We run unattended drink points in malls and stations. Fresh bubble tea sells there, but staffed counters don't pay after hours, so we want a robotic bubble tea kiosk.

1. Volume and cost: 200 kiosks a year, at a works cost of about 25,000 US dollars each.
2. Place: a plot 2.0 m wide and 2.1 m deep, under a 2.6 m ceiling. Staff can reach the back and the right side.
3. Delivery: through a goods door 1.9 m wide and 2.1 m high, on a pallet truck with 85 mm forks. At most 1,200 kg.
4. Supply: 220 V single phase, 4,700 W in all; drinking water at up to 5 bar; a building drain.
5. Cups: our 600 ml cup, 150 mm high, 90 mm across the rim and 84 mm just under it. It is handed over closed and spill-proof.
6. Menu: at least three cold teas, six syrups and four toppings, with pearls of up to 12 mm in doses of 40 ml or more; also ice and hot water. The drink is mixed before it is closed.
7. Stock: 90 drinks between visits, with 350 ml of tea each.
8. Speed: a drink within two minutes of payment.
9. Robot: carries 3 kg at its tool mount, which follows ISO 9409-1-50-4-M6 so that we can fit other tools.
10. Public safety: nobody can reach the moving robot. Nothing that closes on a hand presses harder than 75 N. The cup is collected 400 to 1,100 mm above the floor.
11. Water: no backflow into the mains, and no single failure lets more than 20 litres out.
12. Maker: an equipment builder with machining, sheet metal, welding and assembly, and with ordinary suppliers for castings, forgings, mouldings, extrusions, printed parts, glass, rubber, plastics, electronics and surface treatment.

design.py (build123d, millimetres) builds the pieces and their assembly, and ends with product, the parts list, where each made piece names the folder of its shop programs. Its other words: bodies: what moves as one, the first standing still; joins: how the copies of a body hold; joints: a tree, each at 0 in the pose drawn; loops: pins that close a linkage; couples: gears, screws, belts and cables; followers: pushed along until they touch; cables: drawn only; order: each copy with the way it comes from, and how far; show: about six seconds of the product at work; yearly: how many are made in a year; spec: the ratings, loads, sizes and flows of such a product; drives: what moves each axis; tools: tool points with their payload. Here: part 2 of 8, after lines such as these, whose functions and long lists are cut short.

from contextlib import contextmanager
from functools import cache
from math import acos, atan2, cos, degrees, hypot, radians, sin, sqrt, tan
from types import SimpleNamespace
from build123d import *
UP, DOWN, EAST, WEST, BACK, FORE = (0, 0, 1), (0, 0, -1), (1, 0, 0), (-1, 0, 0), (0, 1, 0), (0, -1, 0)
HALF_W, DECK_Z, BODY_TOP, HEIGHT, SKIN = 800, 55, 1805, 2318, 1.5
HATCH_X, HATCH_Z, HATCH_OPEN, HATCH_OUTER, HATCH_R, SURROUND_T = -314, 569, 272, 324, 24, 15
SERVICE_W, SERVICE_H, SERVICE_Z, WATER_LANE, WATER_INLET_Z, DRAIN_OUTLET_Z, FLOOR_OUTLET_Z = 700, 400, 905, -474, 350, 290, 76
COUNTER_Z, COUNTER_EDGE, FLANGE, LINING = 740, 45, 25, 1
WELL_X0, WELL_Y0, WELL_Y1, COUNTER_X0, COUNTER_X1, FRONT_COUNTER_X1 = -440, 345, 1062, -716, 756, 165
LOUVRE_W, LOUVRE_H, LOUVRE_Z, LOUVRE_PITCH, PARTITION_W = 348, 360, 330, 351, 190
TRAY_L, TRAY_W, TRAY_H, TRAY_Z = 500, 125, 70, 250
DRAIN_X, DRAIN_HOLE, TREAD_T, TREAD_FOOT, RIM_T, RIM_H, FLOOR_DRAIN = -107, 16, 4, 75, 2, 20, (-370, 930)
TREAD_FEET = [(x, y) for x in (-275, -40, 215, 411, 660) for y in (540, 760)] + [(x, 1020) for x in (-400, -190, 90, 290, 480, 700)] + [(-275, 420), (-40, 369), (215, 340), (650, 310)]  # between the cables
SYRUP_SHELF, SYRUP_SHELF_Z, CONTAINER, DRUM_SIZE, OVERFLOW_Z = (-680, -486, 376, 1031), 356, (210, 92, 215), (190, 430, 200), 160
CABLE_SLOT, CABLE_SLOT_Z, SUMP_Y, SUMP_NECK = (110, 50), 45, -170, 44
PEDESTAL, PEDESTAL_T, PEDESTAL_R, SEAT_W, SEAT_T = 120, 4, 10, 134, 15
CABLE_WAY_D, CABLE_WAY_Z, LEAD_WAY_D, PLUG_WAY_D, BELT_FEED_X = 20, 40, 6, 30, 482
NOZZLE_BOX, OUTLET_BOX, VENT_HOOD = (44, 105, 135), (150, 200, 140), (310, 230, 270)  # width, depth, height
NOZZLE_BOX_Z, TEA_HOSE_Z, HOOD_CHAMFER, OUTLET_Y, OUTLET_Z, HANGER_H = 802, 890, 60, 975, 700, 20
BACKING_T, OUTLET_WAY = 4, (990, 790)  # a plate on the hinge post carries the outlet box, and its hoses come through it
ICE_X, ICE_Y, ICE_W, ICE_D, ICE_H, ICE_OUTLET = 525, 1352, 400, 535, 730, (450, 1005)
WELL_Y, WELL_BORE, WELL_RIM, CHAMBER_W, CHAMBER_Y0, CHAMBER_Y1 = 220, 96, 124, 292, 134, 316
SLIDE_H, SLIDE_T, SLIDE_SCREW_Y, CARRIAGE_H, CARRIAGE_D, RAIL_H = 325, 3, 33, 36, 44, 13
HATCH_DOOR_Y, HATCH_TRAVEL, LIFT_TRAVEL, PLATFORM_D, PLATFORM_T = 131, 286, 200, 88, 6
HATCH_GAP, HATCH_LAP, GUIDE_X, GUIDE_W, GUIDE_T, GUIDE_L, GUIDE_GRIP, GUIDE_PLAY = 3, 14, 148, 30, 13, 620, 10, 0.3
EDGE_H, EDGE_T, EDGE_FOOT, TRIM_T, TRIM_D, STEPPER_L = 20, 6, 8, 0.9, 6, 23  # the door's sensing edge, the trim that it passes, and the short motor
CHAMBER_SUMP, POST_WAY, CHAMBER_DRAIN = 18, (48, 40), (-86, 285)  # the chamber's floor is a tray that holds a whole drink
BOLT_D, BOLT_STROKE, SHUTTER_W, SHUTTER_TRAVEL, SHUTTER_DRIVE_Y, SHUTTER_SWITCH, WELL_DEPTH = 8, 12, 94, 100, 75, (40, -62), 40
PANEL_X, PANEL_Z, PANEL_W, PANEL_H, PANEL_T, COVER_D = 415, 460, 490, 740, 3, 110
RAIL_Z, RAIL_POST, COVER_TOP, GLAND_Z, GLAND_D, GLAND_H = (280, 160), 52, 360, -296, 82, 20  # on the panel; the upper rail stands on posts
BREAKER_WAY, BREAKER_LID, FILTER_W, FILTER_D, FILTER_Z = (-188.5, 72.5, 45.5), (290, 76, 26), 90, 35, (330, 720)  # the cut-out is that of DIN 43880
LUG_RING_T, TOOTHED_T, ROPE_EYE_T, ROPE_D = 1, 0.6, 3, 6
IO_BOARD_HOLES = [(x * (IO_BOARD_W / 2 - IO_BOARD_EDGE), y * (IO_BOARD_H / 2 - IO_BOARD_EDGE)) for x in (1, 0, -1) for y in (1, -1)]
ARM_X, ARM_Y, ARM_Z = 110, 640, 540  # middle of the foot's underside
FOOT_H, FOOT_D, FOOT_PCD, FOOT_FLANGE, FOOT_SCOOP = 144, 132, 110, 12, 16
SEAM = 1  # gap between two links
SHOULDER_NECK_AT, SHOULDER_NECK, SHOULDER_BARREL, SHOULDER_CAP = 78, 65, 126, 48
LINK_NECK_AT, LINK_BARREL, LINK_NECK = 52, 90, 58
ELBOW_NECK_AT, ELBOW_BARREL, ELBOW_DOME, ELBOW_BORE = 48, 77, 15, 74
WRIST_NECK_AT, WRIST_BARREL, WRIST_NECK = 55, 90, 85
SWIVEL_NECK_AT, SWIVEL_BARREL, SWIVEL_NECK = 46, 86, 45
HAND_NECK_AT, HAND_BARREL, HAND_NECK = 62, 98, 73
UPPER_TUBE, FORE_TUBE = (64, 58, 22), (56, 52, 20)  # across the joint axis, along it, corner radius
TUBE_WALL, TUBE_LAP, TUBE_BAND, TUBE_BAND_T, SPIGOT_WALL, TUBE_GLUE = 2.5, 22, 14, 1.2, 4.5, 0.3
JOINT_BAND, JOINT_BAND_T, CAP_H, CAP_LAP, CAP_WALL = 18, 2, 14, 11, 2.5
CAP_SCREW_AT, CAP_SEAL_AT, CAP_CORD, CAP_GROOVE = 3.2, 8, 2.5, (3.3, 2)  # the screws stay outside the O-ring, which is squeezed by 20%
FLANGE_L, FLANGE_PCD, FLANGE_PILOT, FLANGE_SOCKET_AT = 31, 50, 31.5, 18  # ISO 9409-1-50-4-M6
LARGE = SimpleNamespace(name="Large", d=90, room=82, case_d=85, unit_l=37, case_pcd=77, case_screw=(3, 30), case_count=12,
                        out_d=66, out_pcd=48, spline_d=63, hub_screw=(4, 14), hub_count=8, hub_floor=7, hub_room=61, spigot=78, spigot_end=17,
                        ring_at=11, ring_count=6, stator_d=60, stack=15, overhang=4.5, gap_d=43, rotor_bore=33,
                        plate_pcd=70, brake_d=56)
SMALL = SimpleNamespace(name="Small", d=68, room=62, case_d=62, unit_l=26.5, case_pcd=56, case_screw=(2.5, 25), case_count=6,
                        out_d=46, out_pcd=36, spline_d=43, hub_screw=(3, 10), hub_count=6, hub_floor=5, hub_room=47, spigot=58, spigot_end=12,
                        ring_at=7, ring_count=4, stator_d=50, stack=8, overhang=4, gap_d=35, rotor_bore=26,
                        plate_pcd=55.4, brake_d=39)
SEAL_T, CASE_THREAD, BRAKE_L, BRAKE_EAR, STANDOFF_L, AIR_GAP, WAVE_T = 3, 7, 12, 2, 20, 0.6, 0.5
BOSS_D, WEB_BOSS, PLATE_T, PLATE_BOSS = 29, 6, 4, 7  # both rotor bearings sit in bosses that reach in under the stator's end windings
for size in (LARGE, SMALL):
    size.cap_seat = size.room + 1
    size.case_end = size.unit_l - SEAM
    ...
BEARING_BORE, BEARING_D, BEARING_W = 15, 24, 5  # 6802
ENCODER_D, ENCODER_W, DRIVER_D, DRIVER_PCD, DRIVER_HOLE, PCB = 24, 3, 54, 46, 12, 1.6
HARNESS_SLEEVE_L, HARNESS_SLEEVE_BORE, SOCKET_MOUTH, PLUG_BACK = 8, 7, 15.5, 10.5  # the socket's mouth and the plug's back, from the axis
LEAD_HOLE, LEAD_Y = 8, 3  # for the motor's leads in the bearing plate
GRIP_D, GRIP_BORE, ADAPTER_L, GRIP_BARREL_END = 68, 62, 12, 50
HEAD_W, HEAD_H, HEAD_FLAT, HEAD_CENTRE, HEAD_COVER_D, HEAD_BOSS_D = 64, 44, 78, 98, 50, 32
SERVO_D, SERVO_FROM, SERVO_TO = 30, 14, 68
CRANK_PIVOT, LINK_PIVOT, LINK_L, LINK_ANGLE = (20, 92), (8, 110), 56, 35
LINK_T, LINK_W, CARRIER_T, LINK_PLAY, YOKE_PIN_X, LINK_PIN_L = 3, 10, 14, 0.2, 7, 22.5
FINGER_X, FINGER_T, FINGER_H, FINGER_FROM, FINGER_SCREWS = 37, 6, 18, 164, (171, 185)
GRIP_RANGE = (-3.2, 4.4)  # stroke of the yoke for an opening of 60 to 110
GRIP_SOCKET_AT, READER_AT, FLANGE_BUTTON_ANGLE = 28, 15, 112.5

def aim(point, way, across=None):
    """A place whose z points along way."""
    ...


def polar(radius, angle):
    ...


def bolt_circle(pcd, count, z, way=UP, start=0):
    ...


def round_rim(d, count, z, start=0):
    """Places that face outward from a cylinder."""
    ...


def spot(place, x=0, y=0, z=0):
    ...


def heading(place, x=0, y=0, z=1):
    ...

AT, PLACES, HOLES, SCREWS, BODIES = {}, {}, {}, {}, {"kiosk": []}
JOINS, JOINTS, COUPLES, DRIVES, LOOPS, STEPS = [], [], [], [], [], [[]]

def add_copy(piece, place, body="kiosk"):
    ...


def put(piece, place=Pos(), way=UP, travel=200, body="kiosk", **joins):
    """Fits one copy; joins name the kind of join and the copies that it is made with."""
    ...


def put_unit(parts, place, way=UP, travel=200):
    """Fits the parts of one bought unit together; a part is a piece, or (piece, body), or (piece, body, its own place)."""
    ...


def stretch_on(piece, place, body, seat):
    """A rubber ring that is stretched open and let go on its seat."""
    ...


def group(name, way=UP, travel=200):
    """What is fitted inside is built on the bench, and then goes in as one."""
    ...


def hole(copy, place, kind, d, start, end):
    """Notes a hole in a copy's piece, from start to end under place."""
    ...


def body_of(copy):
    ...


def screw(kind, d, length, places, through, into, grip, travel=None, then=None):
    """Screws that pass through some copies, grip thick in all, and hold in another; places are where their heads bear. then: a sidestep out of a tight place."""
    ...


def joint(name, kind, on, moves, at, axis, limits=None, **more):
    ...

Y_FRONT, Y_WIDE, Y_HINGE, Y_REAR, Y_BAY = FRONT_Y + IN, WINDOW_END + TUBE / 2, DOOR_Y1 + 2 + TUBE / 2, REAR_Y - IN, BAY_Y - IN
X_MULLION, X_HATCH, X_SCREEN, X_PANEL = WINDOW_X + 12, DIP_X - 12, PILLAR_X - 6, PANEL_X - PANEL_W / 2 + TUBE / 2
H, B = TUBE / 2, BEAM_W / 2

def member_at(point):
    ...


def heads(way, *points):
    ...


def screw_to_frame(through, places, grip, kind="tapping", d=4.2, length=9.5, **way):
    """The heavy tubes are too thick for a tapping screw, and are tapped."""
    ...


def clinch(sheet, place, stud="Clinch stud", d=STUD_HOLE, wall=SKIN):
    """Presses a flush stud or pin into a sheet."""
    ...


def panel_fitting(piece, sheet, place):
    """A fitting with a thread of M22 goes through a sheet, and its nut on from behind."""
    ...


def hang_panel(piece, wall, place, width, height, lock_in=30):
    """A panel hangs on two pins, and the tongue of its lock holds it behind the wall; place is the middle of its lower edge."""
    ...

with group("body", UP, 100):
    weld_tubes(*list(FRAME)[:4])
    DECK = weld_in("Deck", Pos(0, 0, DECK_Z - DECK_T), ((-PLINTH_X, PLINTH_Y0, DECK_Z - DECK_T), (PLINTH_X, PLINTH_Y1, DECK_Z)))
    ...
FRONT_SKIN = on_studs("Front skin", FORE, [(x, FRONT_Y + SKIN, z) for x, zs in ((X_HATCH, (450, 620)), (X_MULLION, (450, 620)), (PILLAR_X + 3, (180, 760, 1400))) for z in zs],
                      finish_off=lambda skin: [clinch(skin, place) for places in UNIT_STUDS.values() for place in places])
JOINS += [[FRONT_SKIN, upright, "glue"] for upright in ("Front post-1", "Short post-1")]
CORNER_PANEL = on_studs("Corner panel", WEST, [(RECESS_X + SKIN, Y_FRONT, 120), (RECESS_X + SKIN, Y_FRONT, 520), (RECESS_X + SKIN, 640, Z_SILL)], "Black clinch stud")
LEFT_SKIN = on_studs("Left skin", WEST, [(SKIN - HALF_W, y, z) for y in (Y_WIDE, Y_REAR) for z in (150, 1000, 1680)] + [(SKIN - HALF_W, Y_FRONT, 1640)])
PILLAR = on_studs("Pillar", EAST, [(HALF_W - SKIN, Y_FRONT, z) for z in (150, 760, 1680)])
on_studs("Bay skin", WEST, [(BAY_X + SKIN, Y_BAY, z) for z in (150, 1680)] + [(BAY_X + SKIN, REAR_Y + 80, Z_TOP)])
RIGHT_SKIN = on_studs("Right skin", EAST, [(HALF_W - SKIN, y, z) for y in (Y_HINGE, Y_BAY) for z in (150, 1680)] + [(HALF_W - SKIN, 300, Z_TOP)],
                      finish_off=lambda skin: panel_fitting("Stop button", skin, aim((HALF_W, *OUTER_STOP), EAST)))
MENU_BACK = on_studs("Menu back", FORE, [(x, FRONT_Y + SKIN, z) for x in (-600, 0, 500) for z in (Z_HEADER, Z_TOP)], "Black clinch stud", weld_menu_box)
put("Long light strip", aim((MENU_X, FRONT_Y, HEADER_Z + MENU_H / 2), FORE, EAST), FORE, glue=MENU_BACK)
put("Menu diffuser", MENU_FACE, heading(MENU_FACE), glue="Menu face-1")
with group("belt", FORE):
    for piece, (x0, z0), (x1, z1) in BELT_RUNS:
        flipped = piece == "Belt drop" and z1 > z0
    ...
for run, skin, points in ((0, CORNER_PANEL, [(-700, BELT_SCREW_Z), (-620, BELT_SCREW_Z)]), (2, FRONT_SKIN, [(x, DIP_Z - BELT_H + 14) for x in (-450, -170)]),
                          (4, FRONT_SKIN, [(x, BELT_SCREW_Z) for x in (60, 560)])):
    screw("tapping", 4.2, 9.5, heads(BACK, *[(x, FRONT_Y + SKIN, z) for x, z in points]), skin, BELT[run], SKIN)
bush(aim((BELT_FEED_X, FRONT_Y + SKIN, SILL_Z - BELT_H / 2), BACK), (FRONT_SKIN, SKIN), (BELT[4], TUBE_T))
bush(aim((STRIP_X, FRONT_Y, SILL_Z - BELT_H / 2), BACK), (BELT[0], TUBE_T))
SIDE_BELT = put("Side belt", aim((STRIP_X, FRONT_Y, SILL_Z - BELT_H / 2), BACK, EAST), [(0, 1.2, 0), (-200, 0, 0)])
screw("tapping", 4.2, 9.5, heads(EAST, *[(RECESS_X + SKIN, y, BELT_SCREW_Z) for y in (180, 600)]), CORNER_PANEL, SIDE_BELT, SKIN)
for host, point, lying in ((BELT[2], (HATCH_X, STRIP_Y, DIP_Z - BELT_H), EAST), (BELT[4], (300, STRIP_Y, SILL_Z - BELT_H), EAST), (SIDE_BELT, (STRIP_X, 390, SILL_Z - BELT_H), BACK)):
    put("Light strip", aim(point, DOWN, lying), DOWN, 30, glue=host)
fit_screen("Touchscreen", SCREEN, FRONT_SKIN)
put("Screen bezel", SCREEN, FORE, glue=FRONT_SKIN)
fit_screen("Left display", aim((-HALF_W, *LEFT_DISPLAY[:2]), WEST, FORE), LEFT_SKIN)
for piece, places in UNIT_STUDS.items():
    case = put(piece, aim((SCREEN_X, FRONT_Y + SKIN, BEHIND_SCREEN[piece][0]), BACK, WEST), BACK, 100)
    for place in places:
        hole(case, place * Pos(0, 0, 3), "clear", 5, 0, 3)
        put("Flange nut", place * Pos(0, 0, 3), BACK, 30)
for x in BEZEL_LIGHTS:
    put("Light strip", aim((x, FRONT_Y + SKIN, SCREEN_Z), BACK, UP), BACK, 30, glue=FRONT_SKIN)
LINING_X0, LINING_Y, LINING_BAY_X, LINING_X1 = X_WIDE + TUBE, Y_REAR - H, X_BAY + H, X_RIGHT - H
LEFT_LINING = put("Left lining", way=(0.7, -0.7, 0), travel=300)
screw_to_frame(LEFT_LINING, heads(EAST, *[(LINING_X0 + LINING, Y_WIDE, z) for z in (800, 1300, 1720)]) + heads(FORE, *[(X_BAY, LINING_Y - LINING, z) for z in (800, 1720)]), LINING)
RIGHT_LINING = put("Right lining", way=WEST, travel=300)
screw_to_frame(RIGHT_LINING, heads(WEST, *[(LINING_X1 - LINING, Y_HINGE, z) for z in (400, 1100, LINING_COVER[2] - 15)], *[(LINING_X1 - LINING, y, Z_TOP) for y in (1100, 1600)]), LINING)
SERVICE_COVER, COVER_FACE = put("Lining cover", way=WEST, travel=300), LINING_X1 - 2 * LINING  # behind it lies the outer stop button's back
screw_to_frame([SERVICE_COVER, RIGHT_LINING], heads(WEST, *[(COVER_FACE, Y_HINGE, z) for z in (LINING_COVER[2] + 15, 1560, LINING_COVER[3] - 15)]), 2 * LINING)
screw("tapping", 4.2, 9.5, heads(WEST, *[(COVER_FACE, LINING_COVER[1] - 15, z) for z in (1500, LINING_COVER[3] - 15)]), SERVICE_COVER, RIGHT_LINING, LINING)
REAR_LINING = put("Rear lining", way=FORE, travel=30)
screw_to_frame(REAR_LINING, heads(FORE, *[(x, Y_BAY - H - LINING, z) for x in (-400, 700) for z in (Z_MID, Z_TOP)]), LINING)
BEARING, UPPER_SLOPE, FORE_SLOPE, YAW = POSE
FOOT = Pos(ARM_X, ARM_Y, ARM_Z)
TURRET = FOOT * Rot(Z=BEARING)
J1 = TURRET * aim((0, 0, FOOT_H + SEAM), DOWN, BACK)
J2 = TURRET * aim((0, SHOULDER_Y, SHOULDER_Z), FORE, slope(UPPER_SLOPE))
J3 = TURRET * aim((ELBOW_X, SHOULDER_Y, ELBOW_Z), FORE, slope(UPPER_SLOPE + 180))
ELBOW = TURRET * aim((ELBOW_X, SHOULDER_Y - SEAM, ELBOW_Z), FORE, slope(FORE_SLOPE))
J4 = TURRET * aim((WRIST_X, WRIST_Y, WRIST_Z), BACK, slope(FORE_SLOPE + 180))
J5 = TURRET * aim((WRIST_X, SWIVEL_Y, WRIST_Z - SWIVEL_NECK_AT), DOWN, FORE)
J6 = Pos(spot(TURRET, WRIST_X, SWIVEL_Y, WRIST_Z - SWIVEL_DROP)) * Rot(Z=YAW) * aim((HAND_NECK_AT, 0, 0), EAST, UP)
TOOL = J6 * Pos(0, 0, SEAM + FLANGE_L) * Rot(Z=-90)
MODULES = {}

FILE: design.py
def joint_module(name, size, housing_piece, frame, barrel, body, mate, mate_x):
    """Builds one joint into its housing. The hub belongs to the mate, and is clocked by mate_x. Screws go in with thread locker."""
    n, rotor = size.name, name + " rotor"
    fore, aft = heading(frame), heading(frame, z=-1)
    output = aim(frame.position, fore, mate_x)
    depth = lambda z, base=frame: base * Pos(0, 0, -z)
    from_cap = lambda pcd, z, start: [frame * p for p in bolt_circle(pcd, 3, -z, DOWN, start)]

    bearing = lambda z: put_unit([("Bearing outer ring", body), ("Bearing inner ring", rotor)], depth(z), aft, barrel)

    housing = put(housing_piece, frame, body=body)
    fixed_ring, front_race = bearing(size.boss_end)
    JOINS.append([fixed_ring, housing, "press"])
    stator = put(f"{n} stator", frame, aft, barrel, body, glue=housing)
    with group(rotor, aft, barrel + 20):
        shaft = put(f"{n} rotor shaft", frame, body=rotor, press=front_race)
        magnets = put(f"{n} rotor", frame, aft, 70, rotor, glue=shaft)
    bonded_ring, rear_race = bearing(size.rear_at + BEARING_W)
    JOINS.append([rear_race, shaft, "press"])
    with group(name + " plate", aft, barrel):
        plate = put(f"{n} bearing plate", frame, body=body)
        lead_way = frame * aim((size.stator_d / 2 - 1.5, LEAD_Y, -size.brake_at), DOWN)
        hole(plate, lead_way, "bore", LEAD_HOLE, 0, PLATE_T + 1)
        put("Lead sleeve", lead_way, aft, 20, body, press=plate)
        put("Wave washer", depth(size.rear_at + BEARING_W + WAVE_T), fore, 20, body)
    JOINS.append([bonded_ring, plate, "glue"])  # the wave washer preloads both bearings while the retaining compound sets
    screw("cap", 2.5, 10, from_cap(size.plate_pcd, size.brake_at, 90), plate, housing, PLATE_T)
    brake, disc = put_unit([(f"{n} brake", body), (f"{n} brake disc", rotor)], frame, aft, barrel)
    JOINS.append([disc, shaft, "press"])
    for place in from_cap(DRIVER_PCD, size.brake_at + BRAKE_EAR, 60):
        hole(brake, place, "clear", 2.5, 0, BRAKE_EAR)
        hole(plate, place, "tapped", 2.5, BRAKE_EAR, BRAKE_EAR + PLATE_T)
        put("Standoff", place, aft, barrel, body)
    with group(name + " encoder", aft, barrel):  # its bearing carries the far end of the wire tube, and with it the output's ring
        rear = depth(size.ring_z + ENCODER_W)
        sleeve = put("Encoder hub", rear, body=rotor, glue=shaft)
        outer_ring, inner_ring = put_unit([("Tube bearing outer ring", rotor), ("Tube bearing inner ring", mate)], rear, aft, 20)
        JOINS.append([outer_ring, sleeve, "press"])
        put("Motor encoder ring", rear, aft, 20, rotor, glue=sleeve)
    case, flex, wave = put_unit([(f"{n} reducer case", body), (f"{n} reducer output", mate, output), (f"{n} wave generator", rotor)], frame, fore, 40)
    JOINS.append([wave, shaft, "press"])
    screw("cap", *size.case_screw, [frame * p for p in bolt_circle(size.case_pcd, size.case_count, -size.case_seat, UP, 30)], case, housing, size.case_end - size.case_seat)
    put(f"{n} lip seal", frame, fore, 20, body, press=housing)
    with group(name + " hub", fore, 110):
        hub = put(f"{n} hub", output, body=mate)
        tube = put(f"{n} wire tube", output, aft, 20, mate, glue=[hub, inner_ring])
        put("Harness sleeve", depth(HARNESS_SLEEVE_L - size.hub_floor, output), fore, 30, mate, press=tube)  # the leads slide and twist in it
    screw("cap", *size.hub_screw, [output * p for p in bolt_circle(size.out_pcd, size.hub_count, size.hub_floor, UP, 30)], hub, flex, size.hub_floor - SEAM)
    put("Output encoder ring", depth(size.ring_z + 2 * ENCODER_W + 1, output), aft, barrel, mate, glue=tube)
    board_place = depth(size.board_at) * Rot(X=180)
    with group(name + " driver", aft, barrel):
        board = put("Joint driver", board_place, body=body)
        put("Encoder reader", board_place, fore, 20, body, solder=board)
        put("Harness grip", board_place, fore, 20, body, press=board)  # it holds the leads, so that their twist and pull don't reach the plug
        sockets = [put("Harness socket", board_place * Rot(Z=turn) * Pos(SOCKET_MOUTH, 0, PCB), aft, 20, body, solder=board) for turn in (90, -90)]
    SCREWS["Cap screw M2.5x6"] = "ISO4762 M2.5x6"
    for place in from_cap(DRIVER_PCD, size.board_at + PCB, 60):
        put("Cap screw M2.5x6", place, aft, 30, body)
    joint(rotor, "hinge", body, rotor, spot(frame), fore)
    MODULES[name] = SimpleNamespace(name=name, size=size, frame=frame, output=output, body=body, mate=mate, barrel=barrel, housing=housing, hub=hub, sockets=sockets,
                                    stator=stator, magnets=magnets, wave=wave, flex=flex)
    return MODULES[name]


def close_joint(module, cap_piece=None):
    """With all links coupled, the leads are drawn through shafts and necks by their bare crimp contacts. These click into the plugs, and then the cap goes on."""
    size, frame, body = module.size, module.frame, module.body
    for mouth in module.sockets:
        put("Harness plug", AT[mouth], [heading(AT[mouth], -7, 0, 0), heading(AT[mouth], 0, 0, 30)], body=body, press=mouth)
    cap_place = frame * Pos(0, 0, -module.barrel) * Rot(X=180)
    with group(module.name + " cap", heading(cap_place), 40):
        module.cap = put(cap_piece or f"{size.name} cap", cap_place, body=body)
        stretch_on(f"{size.name} O-ring", cap_place * Pos(0, 0, -CAP_SEAL_AT), body, module.cap)
    screw("tapping", 2.2, 9.5, [frame * p for p in round_rim(size.d, 3, CAP_SCREW_AT - module.barrel, 60)], module.housing, module.cap, (size.d - size.cap_seat) / 2)
    return module.cap


def couple_link(module, neck):
    """Radial screws hold a link's neck on a joint's hub; on the large joints a band hides them."""
    size, output = module.size, module.output
    if size is LARGE:
        d = size.d - 2 * JOINT_BAND_T
        screw("flat", 4, 12, [output * p for p in round_rim(d, size.ring_count, size.ring_at)], neck, module.hub, (d - size.spigot) / 2)
        stretch_on("Joint band", output * Pos(0, 0, SEAM), module.mate, neck)
    else:
        screw("button", 3, 10, [output * p for p in round_rim(size.d, size.ring_count, size.ring_at, 45)], neck, module.hub, (size.d - size.spigot) / 2)


def fix_tube(tube, housing, frame, neck_at, neck, section, band):
    mouth = frame * aim((neck, 0, neck_at), EAST, BACK)
    screw("flat", 3, 8, [mouth * p for p in round_rim(section[0], 2, TUBE_BAND / 2)], tube, housing, TUBE_WALL)
    JOINS.append([tube, housing, "glue"])
    stretch_on(band, mouth, body_of(tube), tube)


def fit_gripper(flange):
    out, over, under = heading(TOOL), heading(TOOL, 0, 1, 0), heading(TOOL, 0, -1, 0)
    adapter = put("Gripper adapter", TOOL, out, 30, "tool")
    screw("cap", 6, 20, [TOOL * p for p in bolt_circle(FLANGE_PCD, 4, ADAPTER_L, UP, 45)], adapter, flange, ADAPTER_L)
    dowel = TOOL * Pos(0, FLANGE_PCD / 2, 0)
    hole(flange, dowel, "reamed", 6, 0, FLANGE_L)
    hole(adapter, dowel * Pos(0, 0, ADAPTER_L), "reamed", 6, 0, ADAPTER_L)
    put("Dowel 6x20", dowel * Pos(0, 0, -10), out, 40, "tool", press=adapter)
    with group("gripper", out, 60):
        head = put("Gripper head", TOOL, body="tool")
        servo, ram = put_unit([("Gripper servo", "tool"), ("Gripper servo rod", "yoke")], TOOL, heading(TOOL, z=-1), 70)
        screw("cap", 3, 16, [TOOL * p for p in bolt_circle(20, 2, HEAD_FLAT)], head, servo, HEAD_FLAT - SERVO_TO)
        yoke = put("Gripper yoke", TOOL * Pos(0, 0, CRANK_PIVOT[1]), out, 60, "yoke")
        screw("cap", 3, 16, [TOOL * Pos(0, 0, CRANK_PIVOT[1] + 4)], yoke, ram, 8)
        joint("grip", "slide", "tool", "yoke", spot(TOOL, z=CRANK_PIVOT[1]), out, GRIP_RANGE)
        DRIVES.append({"joint": "grip", "by": [servo, ram], "rated": 220, "peak": 300, "speed": 14, "brake": True})  # its screw locks itself
        fingers = []
        for hand, half in (("right", TOOL), ("left", TOOL * Rot(Z=180))):
            crank, link, finger = (f"{hand} {part}" for part in ("crank", "link", "finger"))
            flat = lambda x, z, y: half * aim((x, y, z), FORE, EAST)
            pin = lambda x, z, length: TOOL * aim((x if hand == "right" else -x, -length / 2, z), BACK)
            levels = (CARRIER_T / 2 + LINK_PLAY + LINK_T, -CARRIER_T / 2 - LINK_PLAY)
            swing = polar(LINK_L, 90 - LINK_ANGLE)
            tips = [(x + swing[0], z + swing[1]) for x, z in (CRANK_PIVOT, LINK_PIVOT)]
            cranks = [put("Gripper crank", flat(*CRANK_PIVOT, y), heading(half, 1, 0, 0), 60, crank) for y in levels]
            put("Dowel 4x40", pin(*CRANK_PIVOT, 40), over, 50, crank, press=cranks)
            put("Grooved pin", pin(YOKE_PIN_X, CRANK_PIVOT[1], 20), over, 50, "yoke", press=yoke)
            links = [put("Gripper link", flat(*LINK_PIVOT, y), out, 60, link) for y in levels]
            put("Dowel 4x40", pin(*LINK_PIVOT, 40), over, 50, link, press=links)
            with group(finger, out, 60):
                carrier = put("Finger carrier", flat(0, 0, CARRIER_T / 2), body=finger)
                fingers.append(put("Cup finger", flat(0, 0, FINGER_H / 2), heading(half, -1, 0, 0), 20, finger))
                screw("flat", 3, 12, [half * aim((FINGER_X, 0, z), WEST) for z in FINGER_SCREWS], fingers[-1], carrier, FINGER_T)
            for tip, body, plates in ((tips[0], crank, cranks), (tips[1], link, links)):
                place = pin(*tip, 2 * levels[0]) * Pos(0, 0, 2 * levels[0])
                put("Link pin", place, over, 40, body, press=plates)
                STEPS[-1].append({"put": [add_copy("Link pin clip", place * Pos(0, 0, -2 * levels[0] - 0.65), body)], "in_place": "opened"})
            at = lambda point: spot(half, point[0], 0, point[1])
            joint(crank, "hinge", "tool", crank, at(CRANK_PIVOT), over)
            joint(link, "hinge", "tool", link, at(LINK_PIVOT), over)
            joint(finger, "hinge", crank, finger, at(tips[0]), over)
            LOOPS.append({"between": [finger, link], "at": at(tips[1]), "axis": over})
            LOOPS.append({"between": [crank, "yoke"], "type": "slot", "at": at((YOKE_PIN_X, CRANK_PIVOT[1])), "axis": over, "along": heading(half, 1, 0, 0)})
        lid = TOOL * aim((0, HEAD_H / 2, HEAD_CENTRE), BACK, EAST)
        cover = put("Gripper cover", lid, over, 20, "tool")
        screw("tapping", 2.2, 6.5, [lid * p for p in bolt_circle(HEAD_COVER_D - 9, 4, 1.5, UP, 35)], cover, head, 1.5)
        barrel = put("Gripper barrel", TOOL, heading(TOOL, z=-1), 70, "tool")
        screw("tapping", 2.9, 9.5, [TOOL * p for p in round_rim(GRIP_D, 4, GRIP_BARREL_END - 5, 45)], barrel, head, (GRIP_D - GRIP_BORE) / 2)
        socket(barrel, TOOL * aim((GRIP_D / 2, 0, GRIP_SOCKET_AT), EAST), 5)
    screw("button", 3, 10, [TOOL * p for p in round_rim(GRIP_D, 3, 7, 270)], barrel, adapter, (GRIP_D - GRIP_BORE) / 2)
    return fingers


def socket(copy, place, depth):
    hole(copy, place, "tapped", 8, 0, depth)
    return put("Tool socket", place, heading(place), 30, body_of(copy))


def fit_arm(seat):
    aside, back = heading(TURRET, 0, 1, 0), heading(TURRET, 0, -1, 0)
    dowels = [FOOT * p for p in bolt_circle(FOOT_PCD, 2, 0)]
    for place in dowels:
        hole(seat, place, "reamed", 6, 0, SEAT_T)
        put("Dowel 6x20", place * Pos(0, 0, -12), UP, 40, press=seat)
    with group("arm", UP, 1400):
        foot = put("Arm foot", FOOT)
        hole(foot, dowels[0] * Rot(X=180), "reamed", 6, 0, 10)
        with group("shoulder", UP, 60):
            base = joint_module("base", LARGE, "Shoulder housing", J1, SHOULDER_BARREL, "shoulder", "kiosk", EAST)
        couple_link(base, foot)
        with group("upper arm", aside, 60):
            shoulder = joint_module("shoulder", LARGE, "Upper arm housing", J2, LINK_BARREL, "upper arm", "shoulder", UP)
            along = heading(J2, 1, 0, 0)
            tube = put("Upper arm tube", J2 * aim((LINK_NECK, 0, -LINK_NECK_AT), EAST, BACK), along, 40, "upper arm")
            fix_tube(tube, shoulder.housing, J2, -LINK_NECK_AT, LINK_NECK, UPPER_TUBE, "Upper arm band")
            with group("elbow joint", along, 40):
                elbow = joint_module("elbow", LARGE, "Upper arm housing", J3, LINK_BARREL, "upper arm", "forearm", heading(ELBOW, *polar(1, 30), 0))
            fix_tube(tube, elbow.housing, J3, -LINK_NECK_AT, LINK_NECK, UPPER_TUBE, "Upper arm band")
        couple_link(shoulder, base.housing)
        with group("forearm", back, 60):
            bend = put("Elbow housing", ELBOW, body="forearm")
            along = heading(ELBOW, 1, 0, 0)
            tube = put("Forearm tube", ELBOW * aim((LINK_NECK, 0, ELBOW_NECK_AT), EAST, BACK), along, 40, "forearm")
            fix_tube(tube, bend, ELBOW, ELBOW_NECK_AT, LINK_NECK, FORE_TUBE, "Forearm band")
            with group("wrist joint", along, 40):
                wrist = joint_module("wrist", SMALL, "Wrist housing", J4, WRIST_BARREL, "forearm", "swivel", UP)
            fix_tube(tube, wrist.housing, J4, -WRIST_NECK_AT, WRIST_NECK, FORE_TUBE, "Forearm band")
        couple_link(elbow, bend)
        with group("swivel", aside, 60):
            swivel = joint_module("swivel", SMALL, "Swivel housing", J5, SWIVEL_BARREL, "swivel", "hand", heading(J6))
        couple_link(wrist, swivel.housing)
        with group("hand", DOWN, 60):
            roll = joint_module("roll", SMALL, "Hand housing", J6, HAND_BARREL, "hand", "tool", UP)
        couple_link(swivel, roll.housing)
        flange = put("Tool flange", J6 * Pos(0, 0, SEAM), heading(J6), 40, "tool")
        couple_link(roll, flange)
        socket(flange, TOOL * aim((SMALL.d / 2, 0, FLANGE_SOCKET_AT - FLANGE_L), EAST), (SMALL.d - FLANGE_PILOT) / 2)
        button = TOOL * round_rim(SMALL.d, 1, FLANGE_SOCKET_AT - FLANGE_L, FLANGE_BUTTON_ANGLE)[0]
        hole(flange, button, "tapped", 8, 0, (SMALL.d - FLANGE_PILOT) / 2)
        put("Teach button", button, heading(button), 30, "tool")
        put("Tool fuse", TOOL * Pos(0, 0, FLANGE_SOCKET_AT - FLANGE_L) * Rot(Z=-90), heading(TOOL), 30, "tool", glue=flange)
        for module in (shoulder, elbow, wrist, swivel):
            close_joint(module)
        for module, cap_piece, light, height in ((base, "Shoulder cap", "Light ring", SHOULDER_CAP), (roll, "Hand cap", "Hand light", CAP_H)):
            cap = close_joint(module, cap_piece)
            lamp, _ = put_unit([(light, module.body), (light + " button", module.body)], AT[cap] * Pos(0, 0, height), heading(AT[cap]), 30)
            JOINS.append([lamp, cap, "glue"])
        fingers = fit_gripper(flange)
    screw("cap", 8, 25, [FOOT * p for p in bolt_circle(FOOT_PCD, 4, FOOT_FLANGE, UP, 45)], foot, seat, FOOT_FLANGE, 70, lambda p: (3 * (p.position.X - ARM_X), 3 * (p.position.Y - ARM_Y), 0))
    bend_now = FORE_SLOPE - UPPER_SLOPE
    for m, on, moves, axis, limits in ((base, "kiosk", "shoulder", UP, (-360, 360)), (shoulder, "shoulder", "upper arm", back, (-90 - UPPER_SLOPE, 270 - UPPER_SLOPE)),
                                       (elbow, "upper arm", "forearm", back, (-156 - bend_now, 156 - bend_now)), (wrist, "forearm", "swivel", back, (-360, 360)),
                                       (swivel, "swivel", "hand", UP, (-360, 360)), (roll, "hand", "tool", heading(J6), (-360, 360))):
        joint(m.name, "hinge", on, moves, spot(m.frame), axis, limits)
        sense = round(Vector(axis).dot(Vector(heading(m.frame)))) * (1 if moves == m.mate else -1)
        COUPLES.append({"follows": m.name + " rotor", "drive": m.name, "ratio": -100 * sense, "between": [m.wave, m.flex], "unit": True})
        DRIVES.append({"joint": m.name, "by": [m.stator, m.magnets], "speed": 180, "brake": True, **({"rated": 47, "peak": 107} if m.size is LARGE else {"rated": 10, "peak": 36})})
    return flange, fingers


# ======================================================================== Cell

COUNTER_UNDER = COUNTER_Z - SKIN
LUG, LUG_T = 20, 3
# Bought units that stand on the deck: x, y, width, depth, height, corner radius
MACHINES = {"Hot tank": [(520, 1530, 270, 270, 420, 130)], "Air compressor": [(530, 1240, 340, 180, 330, 40)], "Valve bank": [(-20, 1150, 160, 60, 70, 4)],
            "Tea pump": [(x, 1150, 50, 90, 70, 20) for x in (-392, -297, 190, 285)], "Water filter": [(-186, 1160, 90, 90, 330, 44)],
            "Syrup pumps": [(-588, 1085, 150, 60, 300, 6)], "Water pump": [(-588, 1160, 150, 70, 90, 10)], "Leak sensor": [(-600, 930, 40, 34, 14, 4)],
            "Pearl warmer": [(-20, 225, 170, 170, 240, 84)]}  # staff refill a topping from it


def bolt_down(copy, width):
    for sign in (1, -1):
        place = AT[copy] * Pos(sign * (width + LUG) / 2, 0, LUG_T)
        screw("cap", 5, 8, [place], copy, member_at(spot(place, z=-LUG_T - 1)), LUG_T)


def grommet(copy, point, outward, wall=SKIN, piece="Grommet", d=CABLE_WAY_D):
    """A cable way through a sheet; the grommet goes in from the far side of point."""
    hole(copy, aim(point, outward), "bore", d, 0, wall)
    inward = tuple(-Vector(outward))
    put(piece, aim(Vector(point) - Vector(outward) * wall, inward), inward, 20, body_of(copy), press=copy)
    return point


def earth_lug(place, body="kiosk"):
    """A toothed washer bites through the paint under the lug."""
    put("Earth lock washer", place, heading(place), 30, body)
    return put("Earth lug", place * Pos(0, 0, TOOTHED_T), heading(place), 30, body)


def earth_stud(sheet, place):
    clinch(sheet, place, "Earth stud")
    lug = earth_lug(place, body_of(sheet))
    put("Flange nut", AT[lug] * Pos(0, 0, LUG_RING_T), heading(place), 30, body_of(sheet))
    return lug


def drive_slide(name, parts, at, axis, limits, force, speed, **more):
    joint(name, "slide", "kiosk", name, at, axis, limits)
    DRIVES.append({"joint": name, "by": parts, "rated": force, "peak": force, "speed": speed, **more})


put("Long grommet", aim((ARM_X + PEDESTAL / 2, ARM_Y, DECK_Z + CABLE_WAY_Z), EAST), [(20, 0, 0), (0, 0, 1800)], press=PEDESTAL_COLUMN)

# ---- Electrical panel behind the screen wall: x, z on the panel, width, height, depth
PANEL = aim((PANEL_X, Y_FRONT + H + PANEL_T, PANEL_Z), BACK, WEST)
ELECTRICS = {"Arm controller": [(100, -225, 200, 120, 55)], "Arm supply": [(100, -100, 200, 115, 40)], "Control supply": [(-115, -100, 160, 97, 30)],
             "Stepper driver": [(x, -225, 75, 96, 28) for x in (-70, -160)], "Mounting rail": [(0, z, 400, 35, 7.5) for z in RAIL_Z]}
# What clips on the two rails: rail, width, and the place of each copy. The noses of switches and fuses fill the cover's cut-out
RAIL_UNITS = {"Isolator": (1, 36, [-170]), "Earth leakage breaker": (1, 36, [-133]), "Breaker": (1, 18, [-105 + 19 * k for k in range(6)]), "Arm fuse": (1, 18, [9]),
              "Fuse terminal": (1, 8, [23 + 9 * k for k in range(6)]), "Neutral bar": (1, 48, [99]), "Earth bar": (1, 64, [156]), "Earth terminal": (1, 10, [194]),
              "Contactor": (2, 45, [-160 + 47 * k for k in range(4)]), "Safety relay": (2, 22.5, [30, 55, 80]), "Brake chopper": (2, 60, [135])}
COVER_X, GLAND_X = PANEL_W / 2 - 32, PANEL_W / 2 - 34  # half widths
IO_BOARDS = [PANEL * Pos(x, 45, STANDOFF_L) for x in (100, -100)]
with group("electrical panel", BACK, 200):
    PANEL_PLATE = put("Electrical panel", PANEL)
    for piece, units in ELECTRICS.items():
        for x, z, width, *_ in units:
            ends = [PANEL * aim((x + s * (width / 2 - 12), z, -PANEL_T), DOWN) for s in (1, -1)]
            if z == RAIL_Z[0]:
                for end in ends:
                    put("Rail post", end * Pos(0, 0, -PANEL_T - RAIL_POST), BACK, 80)
                screw("cap", 4, 60, ends, PANEL_PLATE, put(piece, PANEL * Pos(x, z, RAIL_POST), BACK, 80), PANEL_T + RAIL_POST)
            else:
                screw("button", 4, 8, ends, PANEL_PLATE, put(piece, PANEL * Pos(x, z, 0), BACK, 80), PANEL_T)
    gland = put("Gland plate", PANEL, BACK, 80)
    screw("button", 4, 6, [PANEL * Pos(x, GLAND_Z - 14, SKIN) for x in (-180, 0, 180)], gland, PANEL_PLATE, SKIN, 100)
    CABLE_SEAL = put("Cable seal", PANEL * Pos(0, GLAND_Z, GLAND_D), BACK, 30, glue=gland)  # the cover presses it round the cables
    for piece, (rail, _, spots) in RAIL_UNITS.items():
        for x in spots:
            put(piece, AT[f"Mounting rail-{rail}"] * Pos(x, 0, 0), WEST, 420, clamp=f"Mounting rail-{rail}")  # they slide on from the rail's end
    for board in IO_BOARDS:
        corners = [board * Pos(x, y, 0) for x, y in IO_BOARD_HOLES]
        for corner in corners:
            hole(PANEL_PLATE, corner * Pos(0, 0, -STANDOFF_L), "tapped", 2.5, 0, PANEL_T + 1)
            put("Standoff", corner * Pos(0, 0, -STANDOFF_L), BACK, 30)
        put("Output board", board, BACK, 30)
        for corner in corners:
            put("Cap screw M2.5x6", corner * Pos(0, 0, PCB), BACK, 30)
PANEL_SCREWS = heads(BACK, *[(x, PANEL.position.Y, z) for x, z in ((X_PANEL, 110), (X_SCREEN, 110), (X_PANEL, 640), (X_SCREEN, 790))])  # they stay in when the cover comes off

screw_to_frame(PANEL_PLATE, PANEL_SCREWS, PANEL_T)

# ---- Hatch: a plate behind the glass with the door's guides and lock, and two stepper slides for the door and the cup lift
HATCH_PLATE_Y, BOLT_Z = Y_FRONT + H + SKIN, HATCH_Z - HATCH_OPEN / 2 - HATCH_LAP - 1 - BOLT_D / 2  # the bolt stands under the shut door's corner
GUIDES, BOLT_Y = Pos(HATCH_X, HATCH_PLATE_Y, BOLT_Z), HATCH_DOOR_Y - SLIDE_T / 2 - HATCH_PLATE_Y
with group("hatch plate", BACK, 100):
    HATCH_PLATE = put("Hatch plate")
    for turn in (0, 180):
        studs = [GUIDES * Rot(Y=turn) * aim((GUIDE_X + GUIDE_W - 9, 0, z), BACK) for z in (-290, -100, 100, 290)]
        for place in studs:
            clinch(HATCH_PLATE, place, "Stainless stud")
        guide = put("Hatch guide", GUIDES * Rot(Y=turn), BACK, 40)
        hole(guide, AT[guide] * aim((GUIDE_X + GUIDE_W, BOLT_Y, 0), EAST), "bore", BOLT_D + 0.5, 0, GUIDE_W)
        for place in studs:
            hole(guide, place * Pos(0, 0, GUIDE_T), "clear", 5, 0, GUIDE_T)
            put("Flange nut", place * Pos(0, 0, GUIDE_T), BACK, 30)
    HATCH_LOCK, bolt = put_unit(["Hatch lock", ("Hatch lock bolt", "hatch bolt")], GUIDES, EAST, 60)
    screw("button", 4, 8, [GUIDES * aim((GUIDE_X + GUIDE_W + 12, -SKIN, z), FORE) for z in (-12, 12)], HATCH_PLATE, HATCH_LOCK, SKIN)
screw_to_frame(HATCH_PLATE, heads(BACK, *[(x, HATCH_PLATE_Y, z) for x in (X_HATCH, X_MULLION) for z in (150, 490, 580)]), SKIN)
drive_slide("hatch bolt", [HATCH_LOCK, bolt], spot(GUIDES, GUIDE_X + GUIDE_W, BOLT_Y), EAST, (0, BOLT_STROKE), 8, 120)
HATCH_FLOOR, LIFT_POST_Y = HATCH_Z - HATCH_OPEN / 2, WELL_Y - 12
PLATFORM_Z, CHAMBER_Z, DOOR_EDGE_Z = HATCH_FLOOR + LIFT_TRAVEL, HATCH_FLOOR - CHAMBER_SUMP - SKIN, HATCH_FLOOR + HATCH_OPEN + HATCH_LAP - EDGE_H
CHAMBER_H = COUNTER_UNDER - CHAMBER_Z


def fit_slide(name, face_y, load, travel, speed, **more):
    """A rail, a carriage and a stepper with a lead screw; the load is screwed to the carriage's face."""
    place, spindle = Pos(HATCH_X, face_y + RAIL_H + CARRIAGE_D, DECK_Z), name + " screw"
    middle = place * Pos(0, 0, SLIDE_H - CARRIAGE_H / 2)
    with group(name + " slide", UP, 900):
        bracket = put("Slide bracket", place)
        rail, runner = put_unit(["Guide rail", ("Guide block", name)], place, FORE, 80)
        screw("button", 4, 8, [place * aim((0, SLIDE_T, z), BACK) for z in (27, 152, 302)], bracket, rail, SLIDE_T)
        carriage = put("Carriage", middle, FORE, 80, name)
        face = place * Pos(0, -SLIDE_SCREW_Y, SLIDE_H + 2 * SLIDE_T)
        with group(name + " motor", UP, 350):
            motor, shaft, nut = put_unit(["Stepper", ("Lead screw", spindle), ("Lead nut", name)], face)
            plate = put("Motor plate", face, DOWN, 350)
            screw("flat", 3, 6, [face * aim((x, y, -SLIDE_T), DOWN) for x in (-15.5, 15.5) for y in (-15.5, 15.5)], plate, motor, SLIDE_T)  # NEMA 17
        JOINS.append([nut, carriage, "press"])
        screw("button", 3, 6, [face * Pos(x, 0, 0) for x in (-33, 33)], plate, bracket, SLIDE_T)
        moved = put(load, Pos(HATCH_X, face_y, 0), FORE, 60, name)
        for head in [middle * aim((x, -RAIL_H - CARRIAGE_D - SLIDE_T, z), FORE) for x in (-10, 10) for z in (-7.5, 7.5)]:  # MGN12C
            hole(carriage, head, "clear", 4, SLIDE_T, SLIDE_T + CARRIAGE_D)  # wide, so that the nut finds the lead screw's line
            screw("cap", 3, 50, [head], moved, runner, CARRIAGE_D + SLIDE_T)
    screw("cap", 5, 8, [place * Pos(x, -20, SLIDE_T) for x in (-38, 38)], bracket, DECK, SLIDE_T)
    joint(name, "slide", "kiosk", name, spot(middle), UP, (-travel, 0), **more)
    joint(spindle, "hinge", "kiosk", spindle, spot(AT[motor]), UP)
    COUPLES.append({"follows": spindle, "drive": name, "ratio": -45, "between": [shaft, nut], "unit": True})
    DRIVES.append({"joint": name, "by": [motor, shaft], "rated": 30, "peak": 45, "speed": speed})  # the motor of 0.12 N m stalls at 57 N
    return moved


HATCH_DOOR = fit_slide("hatch", HATCH_DOOR_Y, "Hatch door", HATCH_TRAVEL, 100, after={"hatch bolt": BOLT_STROKE})  # the guides place the door; the tall bracket gives, and follows it
put("Sensing edge", Pos(HATCH_X, HATCH_DOOR_Y - SLIDE_T / 2, DOOR_EDGE_Z), UP, 30, "hatch", glue=HATCH_DOOR)
LIFT_POST = fit_slide("lift", LIFT_POST_Y, "Lift post", LIFT_TRAVEL, 80)


# ---- Cabinet fronts and partitions: the web lies along x, and the flanges point to +y
def stand_wall(piece, place, spots, travel=900):
    wall = put(piece, place, UP, travel)
    screw_to_frame(wall, [place * Pos(x, FLANGE / 2 + 1, SKIN) for x in spots], SKIN, "button", 4, 6, then=lambda _: heading(place, 0, 40, 0))
    return wall, [Pos(spot(place, x, FLANGE / 2 + 1, COUNTER_Z - DECK_Z)) for x in spots]


def fit_louvres(wall, starts):
    for x in starts:
        hang_panel("Louvred panel", wall, AT[wall] * aim((x + LOUVRE_W / 2, 0, LOUVRE_Z - DECK_Z), FORE, EAST), LOUVRE_W, LOUVRE_H)


def weld_box(name, place, size):
    """A folded strip with two side plates welded in; a box's y points out of the wall that carries it, and a drip tray's into it."""
    strip = put(name, place)
    for sign in (1, -1):
        put(name + " side", place * Pos(sign * (size[0] / 2 + SKIN / 2) - SKIN / 2, 0, 0), heading(place, sign, 0, 0), 30, weld=strip)
    return strip


def fit_tray(wall, x):
    place = AT[wall] * Pos(x, -TRAY_W / 2, TRAY_Z - DECK_Z)
    with group(f"drip tray {len(PLACES.get('Drip tray', [])) + 1}", heading(place, 0, -1, 0), 15):
        tray, drain = weld_box("Drip tray", place, [TRAY_L - 2 * SKIN]), place * Pos(DRAIN_X, 0, 0)
        hole(tray, drain * Pos(0, 0, SKIN), "bore", DRAIN_HOLE, 0, SKIN)
        put("Drain fitting", drain, DOWN, 20, weld=tray)  # flush with the floor
    screw("tapping", 4.2, 9.5, [place * aim((s * (TRAY_L / 2 - 60), TRAY_W / 2 + SKIN, TRAY_H - 18), BACK) for s in (1, -1)], wall, tray, SKIN)
    put("Drip grid", place * Pos(0, 0, SKIN), UP, 80, rests=tray)


LEFT_FRONT_L, REAR_FRONT_L, FRONT_BACK_L = WELL_Y1 - WELL_Y0 - 4, COUNTER_X1 - WELL_X0, FRONT_COUNTER_X1 - WELL_X0
LEFT_LOUVRES, REAR_LOUVRES = [7 + LOUVRE_PITCH * k for k in range(2)], [7 + LOUVRE_PITCH * k for k in range(3)]
FRONT_LOUVRES = [130]
LEFT_SLOTS, REAR_SLOTS, FRONT_SLOTS = [480], [430, 1060], [300]  # for the cables
VENT_HOLES = [(1076, 430 + 30 * k) for k in range(7)] + [(1102, 445 + 30 * k) for k in range(3)]
LEFT_FRONT, LEFT_SEATS = stand_wall("Left cabinet front", Pos(WELL_X0, WELL_Y0 + 2, DECK_Z) * Rot(Z=90), (50, 280, 660))
REAR_FRONT, REAR_SEATS = stand_wall("Rear cabinet front", Pos(WELL_X0, WELL_Y1, DECK_Z), (60, 450, 780, 1130))
FRONT_BACK, FRONT_SEATS = stand_wall("Front cabinet back", Pos(FRONT_COUNTER_X1, WELL_Y0, DECK_Z) * Rot(Z=180), (90, 380, 560))
for wall, ways in ((LEFT_FRONT, LEFT_SLOTS), (REAR_FRONT, REAR_SLOTS), (FRONT_BACK, FRONT_SLOTS)):
    for x in ways:
        place = AT[wall] * aim((x, 0, CABLE_SLOT_Z), FORE, EAST)
        put("Edge guard", place, heading(place), 20, press=wall)
PARTITIONS = [stand_wall("Partition", Pos(x, y, DECK_Z) * Rot(Z=turn), (-70, 70))
              for x, y, turn in ((-710, 238, -90), (-710, 560, -90), (-710, 1170, -90), (FRONT_COUNTER_X1 + 1, 222, 90), (ICE_X + 220, 1500, 90), (ICE_X - 220, 1500, -90), (-580, LINING_Y - 8, 180))]
for piece, units in MACHINES.items():
    for x, y, width, *_ in units:
        bolt_down(put(piece, Pos(x, y, DECK_Z), UP, 800), width)
DRUM = put("Water drum", Pos(-585, 600, DECK_Z), UP, 800, rests=DECK)
# The mains keep the drum full. The valve's outlet lies 22 above the overflow's bore, which makes the air break
FLOAT_VALVE = put("Float valve", AT[DRUM] * Pos(0, 0, DRUM_SIZE[2] + 20), UP, 800, rests=DRUM)
CONTAINER_SHELF = put("Syrup shelf", Pos(0, 0, DECK_Z), UP, 800)
screw("button", 4, 6, [Pos(x, y, DECK_Z + SKIN) for x in (-650, -516) for y in (SYRUP_SHELF[2] - 12, SYRUP_SHELF[3] + 12)], CONTAINER_SHELF, DECK, SKIN)
# Three containers stand behind each louvred door, level with its sill, and slide straight out
CONTAINERS = [put("Syrup container", Pos(SYRUP_SHELF[0] + CONTAINER[0] / 2, WELL_Y0 + 2 + start + LOUVRE_W / 2 + 96 * k, SYRUP_SHELF_Z), [(0, 0, 2), (300, 0, 0)], rests=CONTAINER_SHELF)
              for start in LEFT_LOUVRES for k in (-1, 0, 1)]
WASTE_TANK = put("Waste tank", Pos(WELL_X0 + TRAY_W / 2, 560, DECK_Z), UP, 800, rests=DECK)
SUMP_PUMP = put("Sump pump", AT[WASTE_TANK] * Pos(0, SUMP_Y, 170), UP, 800, rests=WASTE_TANK)
DECK_EARTH, BAY_EARTH = (earth_lug(Pos(x, y, DECK_Z) * Rot(Z=180)) for x, y in ((650, 235), (724, 1672)))
for lug, deck in ((DECK_EARTH, DECK), (BAY_EARTH, BAY_DECK)):
    screw("cap", 5, 8, [AT[lug] * Pos(0, 0, LUG_RING_T)], lug, deck, LUG_RING_T + TOOTHED_T)
with group("tread plate", UP, 1800):  # a raised, drained floor with a welded rim: staff stand on it and mop it, and all cables run under it
    TREAD_PLATE, TREAD_Z = put("Tread plate", Pos(0, 0, DECK_Z + TREAD_FOOT)), DECK_Z + TREAD_FOOT + TREAD_T
    for piece, place in (("Front floor rim", Pos()), ("Rear floor rim", Pos()), *[("Floor collar", Pos(ARM_X, ARM_Y) * Rot(Z=turn)) for turn in (0, 180)]):
        put(piece, Pos(0, 0, TREAD_Z) * place, UP, 30, weld=TREAD_PLATE)
    hole(TREAD_PLATE, Pos(*FLOOR_DRAIN, TREAD_Z), "bore", DRAIN_HOLE, 0, TREAD_T)
    FLOOR_TAIL = put("Floor drain", Pos(*FLOOR_DRAIN, TREAD_Z - TREAD_T), DOWN, 20, weld=TREAD_PLATE)
    for x, y in TREAD_FEET:
        foot = put("Tread foot", Pos(x, y, DECK_Z), DOWN, 30, rests=DECK)
        screw("flat", 5, 12, [Pos(x, y, TREAD_Z)], TREAD_PLATE, foot, TREAD_T)
with group("electrical cover", BACK, 200):
    COVER = put("Electrical cover", PANEL)
    for place in PANEL_SCREWS[2:]:
        hole(COVER, place * Pos(0, 0, SKIN), "bore", 10, 0, SKIN)
    INNER_STOP_BUTTON = panel_fitting("Stop button", COVER, aim((PANEL_X + 130, Y_FRONT + H + 65, PANEL_Z + COVER_TOP), UP))
    lid = put("Breaker lid", PANEL * Pos(sum(BREAKER_WAY[:2]) / 2, RAIL_Z[0], COVER_D), BACK, 30)
    screw("button", 3, 6, [AT[lid] * aim((s * (BREAKER_LID[0] / 2 - 5), 0, -SKIN), DOWN) for s in (1, -1)], COVER, lid, SKIN)
    for piece, z in zip(("Filter fan", "Outlet filter"), FILTER_Z):  # their hoods open downward, on the side away from the drinks
        vent = put(piece, aim((PANEL_X + COVER_X, PANEL.position.Y + COVER_D / 2, z), EAST, BACK), EAST, 40)
        hole(COVER, AT[vent], "bore", FILTER_W - 18, 0, SKIN)
        screw("button", 4, 8, [AT[vent] * aim((36 * s, 36 * s, -SKIN), DOWN) for s in (1, -1)], COVER, vent, SKIN)
    COVER_EARTH = earth_stud(COVER, aim((PANEL_X - COVER_X + SKIN, PANEL.position.Y + 90, PANEL_Z + 100), EAST, UP))
screw_to_frame([COVER, PANEL_PLATE], heads(BACK, *[(x, Y_FRONT + H + PANEL_T + SKIN, z) for x in (X_PANEL, X_SCREEN) for z in (220, 600)]), PANEL_T + SKIN, length=13)
DRAIN_WAY = grommet(REAR_FRONT, (670, WELL_Y1, 450), FORE)
SUMP_WAY = grommet(LEFT_FRONT, (WELL_X0, AT[SUMP_PUMP].position.Y, DRAIN_OUTLET_Z), EAST)
OVERFLOW_WAY = grommet(LEFT_FRONT, (WELL_X0, FLOOR_DRAIN[1] - 30, 205), EAST, piece="Wide grommet", d=PLUG_WAY_D)
FLOOR_WAY = grommet(LEFT_FRONT, (WELL_X0, FLOOR_DRAIN[1], FLOOR_OUTLET_Z), EAST)
CHAMBER_WAY = grommet(FRONT_BACK, (HATCH_X + CHAMBER_DRAIN[0], WELL_Y0, 343), BACK)
HOSE_WAYS = [grommet(RIGHT_LINING, (LINING_X1, y, z), EAST, LINING) for y, z in ((1300, 624), OUTLET_WAY)]
fit_louvres(FRONT_BACK, FRONT_LOUVRES)
fit_louvres(LEFT_FRONT, LEFT_LOUVRES)
fit_louvres(REAR_FRONT, REAR_LOUVRES)
for wall, x in ((LEFT_FRONT, 320), (REAR_FRONT, 295), (REAR_FRONT, 798)):
    fit_tray(wall, x)


def fix_counter(counter, *walls):
    for wall, seats in walls:
        screw("tapping", 4.2, 9.5, seats, counter, wall, SKIN)


def fit_nozzles(box, size, spots):
    for x in spots:
        at = AT[box] * Pos(x, size[1] - 22, 0)
        hole(box, at * Pos(0, 0, SKIN), "bore", 10, 0, SKIN)
        put("Tea nozzle", at, DOWN, 20, press=box)


def fit_box(name, place, size, wall, nozzles=(), top=None, finish_off=None, rows=None):
    """A box is screwed by a tab under it. One with a top piece hangs by that too, and its screws go through the lining into the frame; on two rails, its rows of screws have their spacing."""
    with group(f"{name.lower()} {len(PLACES.get(name, [])) + 1}", heading(place, 0, 1, 0), 150):
        box = weld_box(name, place, size)
        if top:
            hanger = put(top, place * Pos(0, 0, size[2] - SKIN), UP, 30, weld=[f"{name} side-1", f"{name} side-2"])
        fit_nozzles(box, size, nozzles)
        if finish_off:
            finish_off(box)
    tab = lambda z, inset: [place * aim((s * (size[0] / 2 - inset), SKIN, z), BACK) for s in (1, -1)]
    if top:
        high = size[2] + HANGER_H / 2
        for piece, z in ((hanger, high), (box, high - rows if rows else -15)):
            screw_to_frame([piece, wall], tab(z, H), SKIN + LINING, "button", 4, 8, travel=size[1] + 20)
    else:
        screw("tapping", 4.2, 9.5, tab(-15, 11), box, wall, SKIN, size[1] + 20)
    return box


def fit_hose_guide(box):
    """It hangs under a nozzle block's top, and keeps both hoses off the sheet's edges."""
    top = AT[box] * Pos(0, 0, NOZZLE_BOX[2])
    guide = put("Hose guide", top * Pos(0, 2, -SKIN), heading(top, 0, -1, 0), 110)
    screw("tapping", 4.2, 9.5, [top * Pos(0, y, 0) for y in (30, NOZZLE_BOX[1] - 22)], box, guide, SKIN)
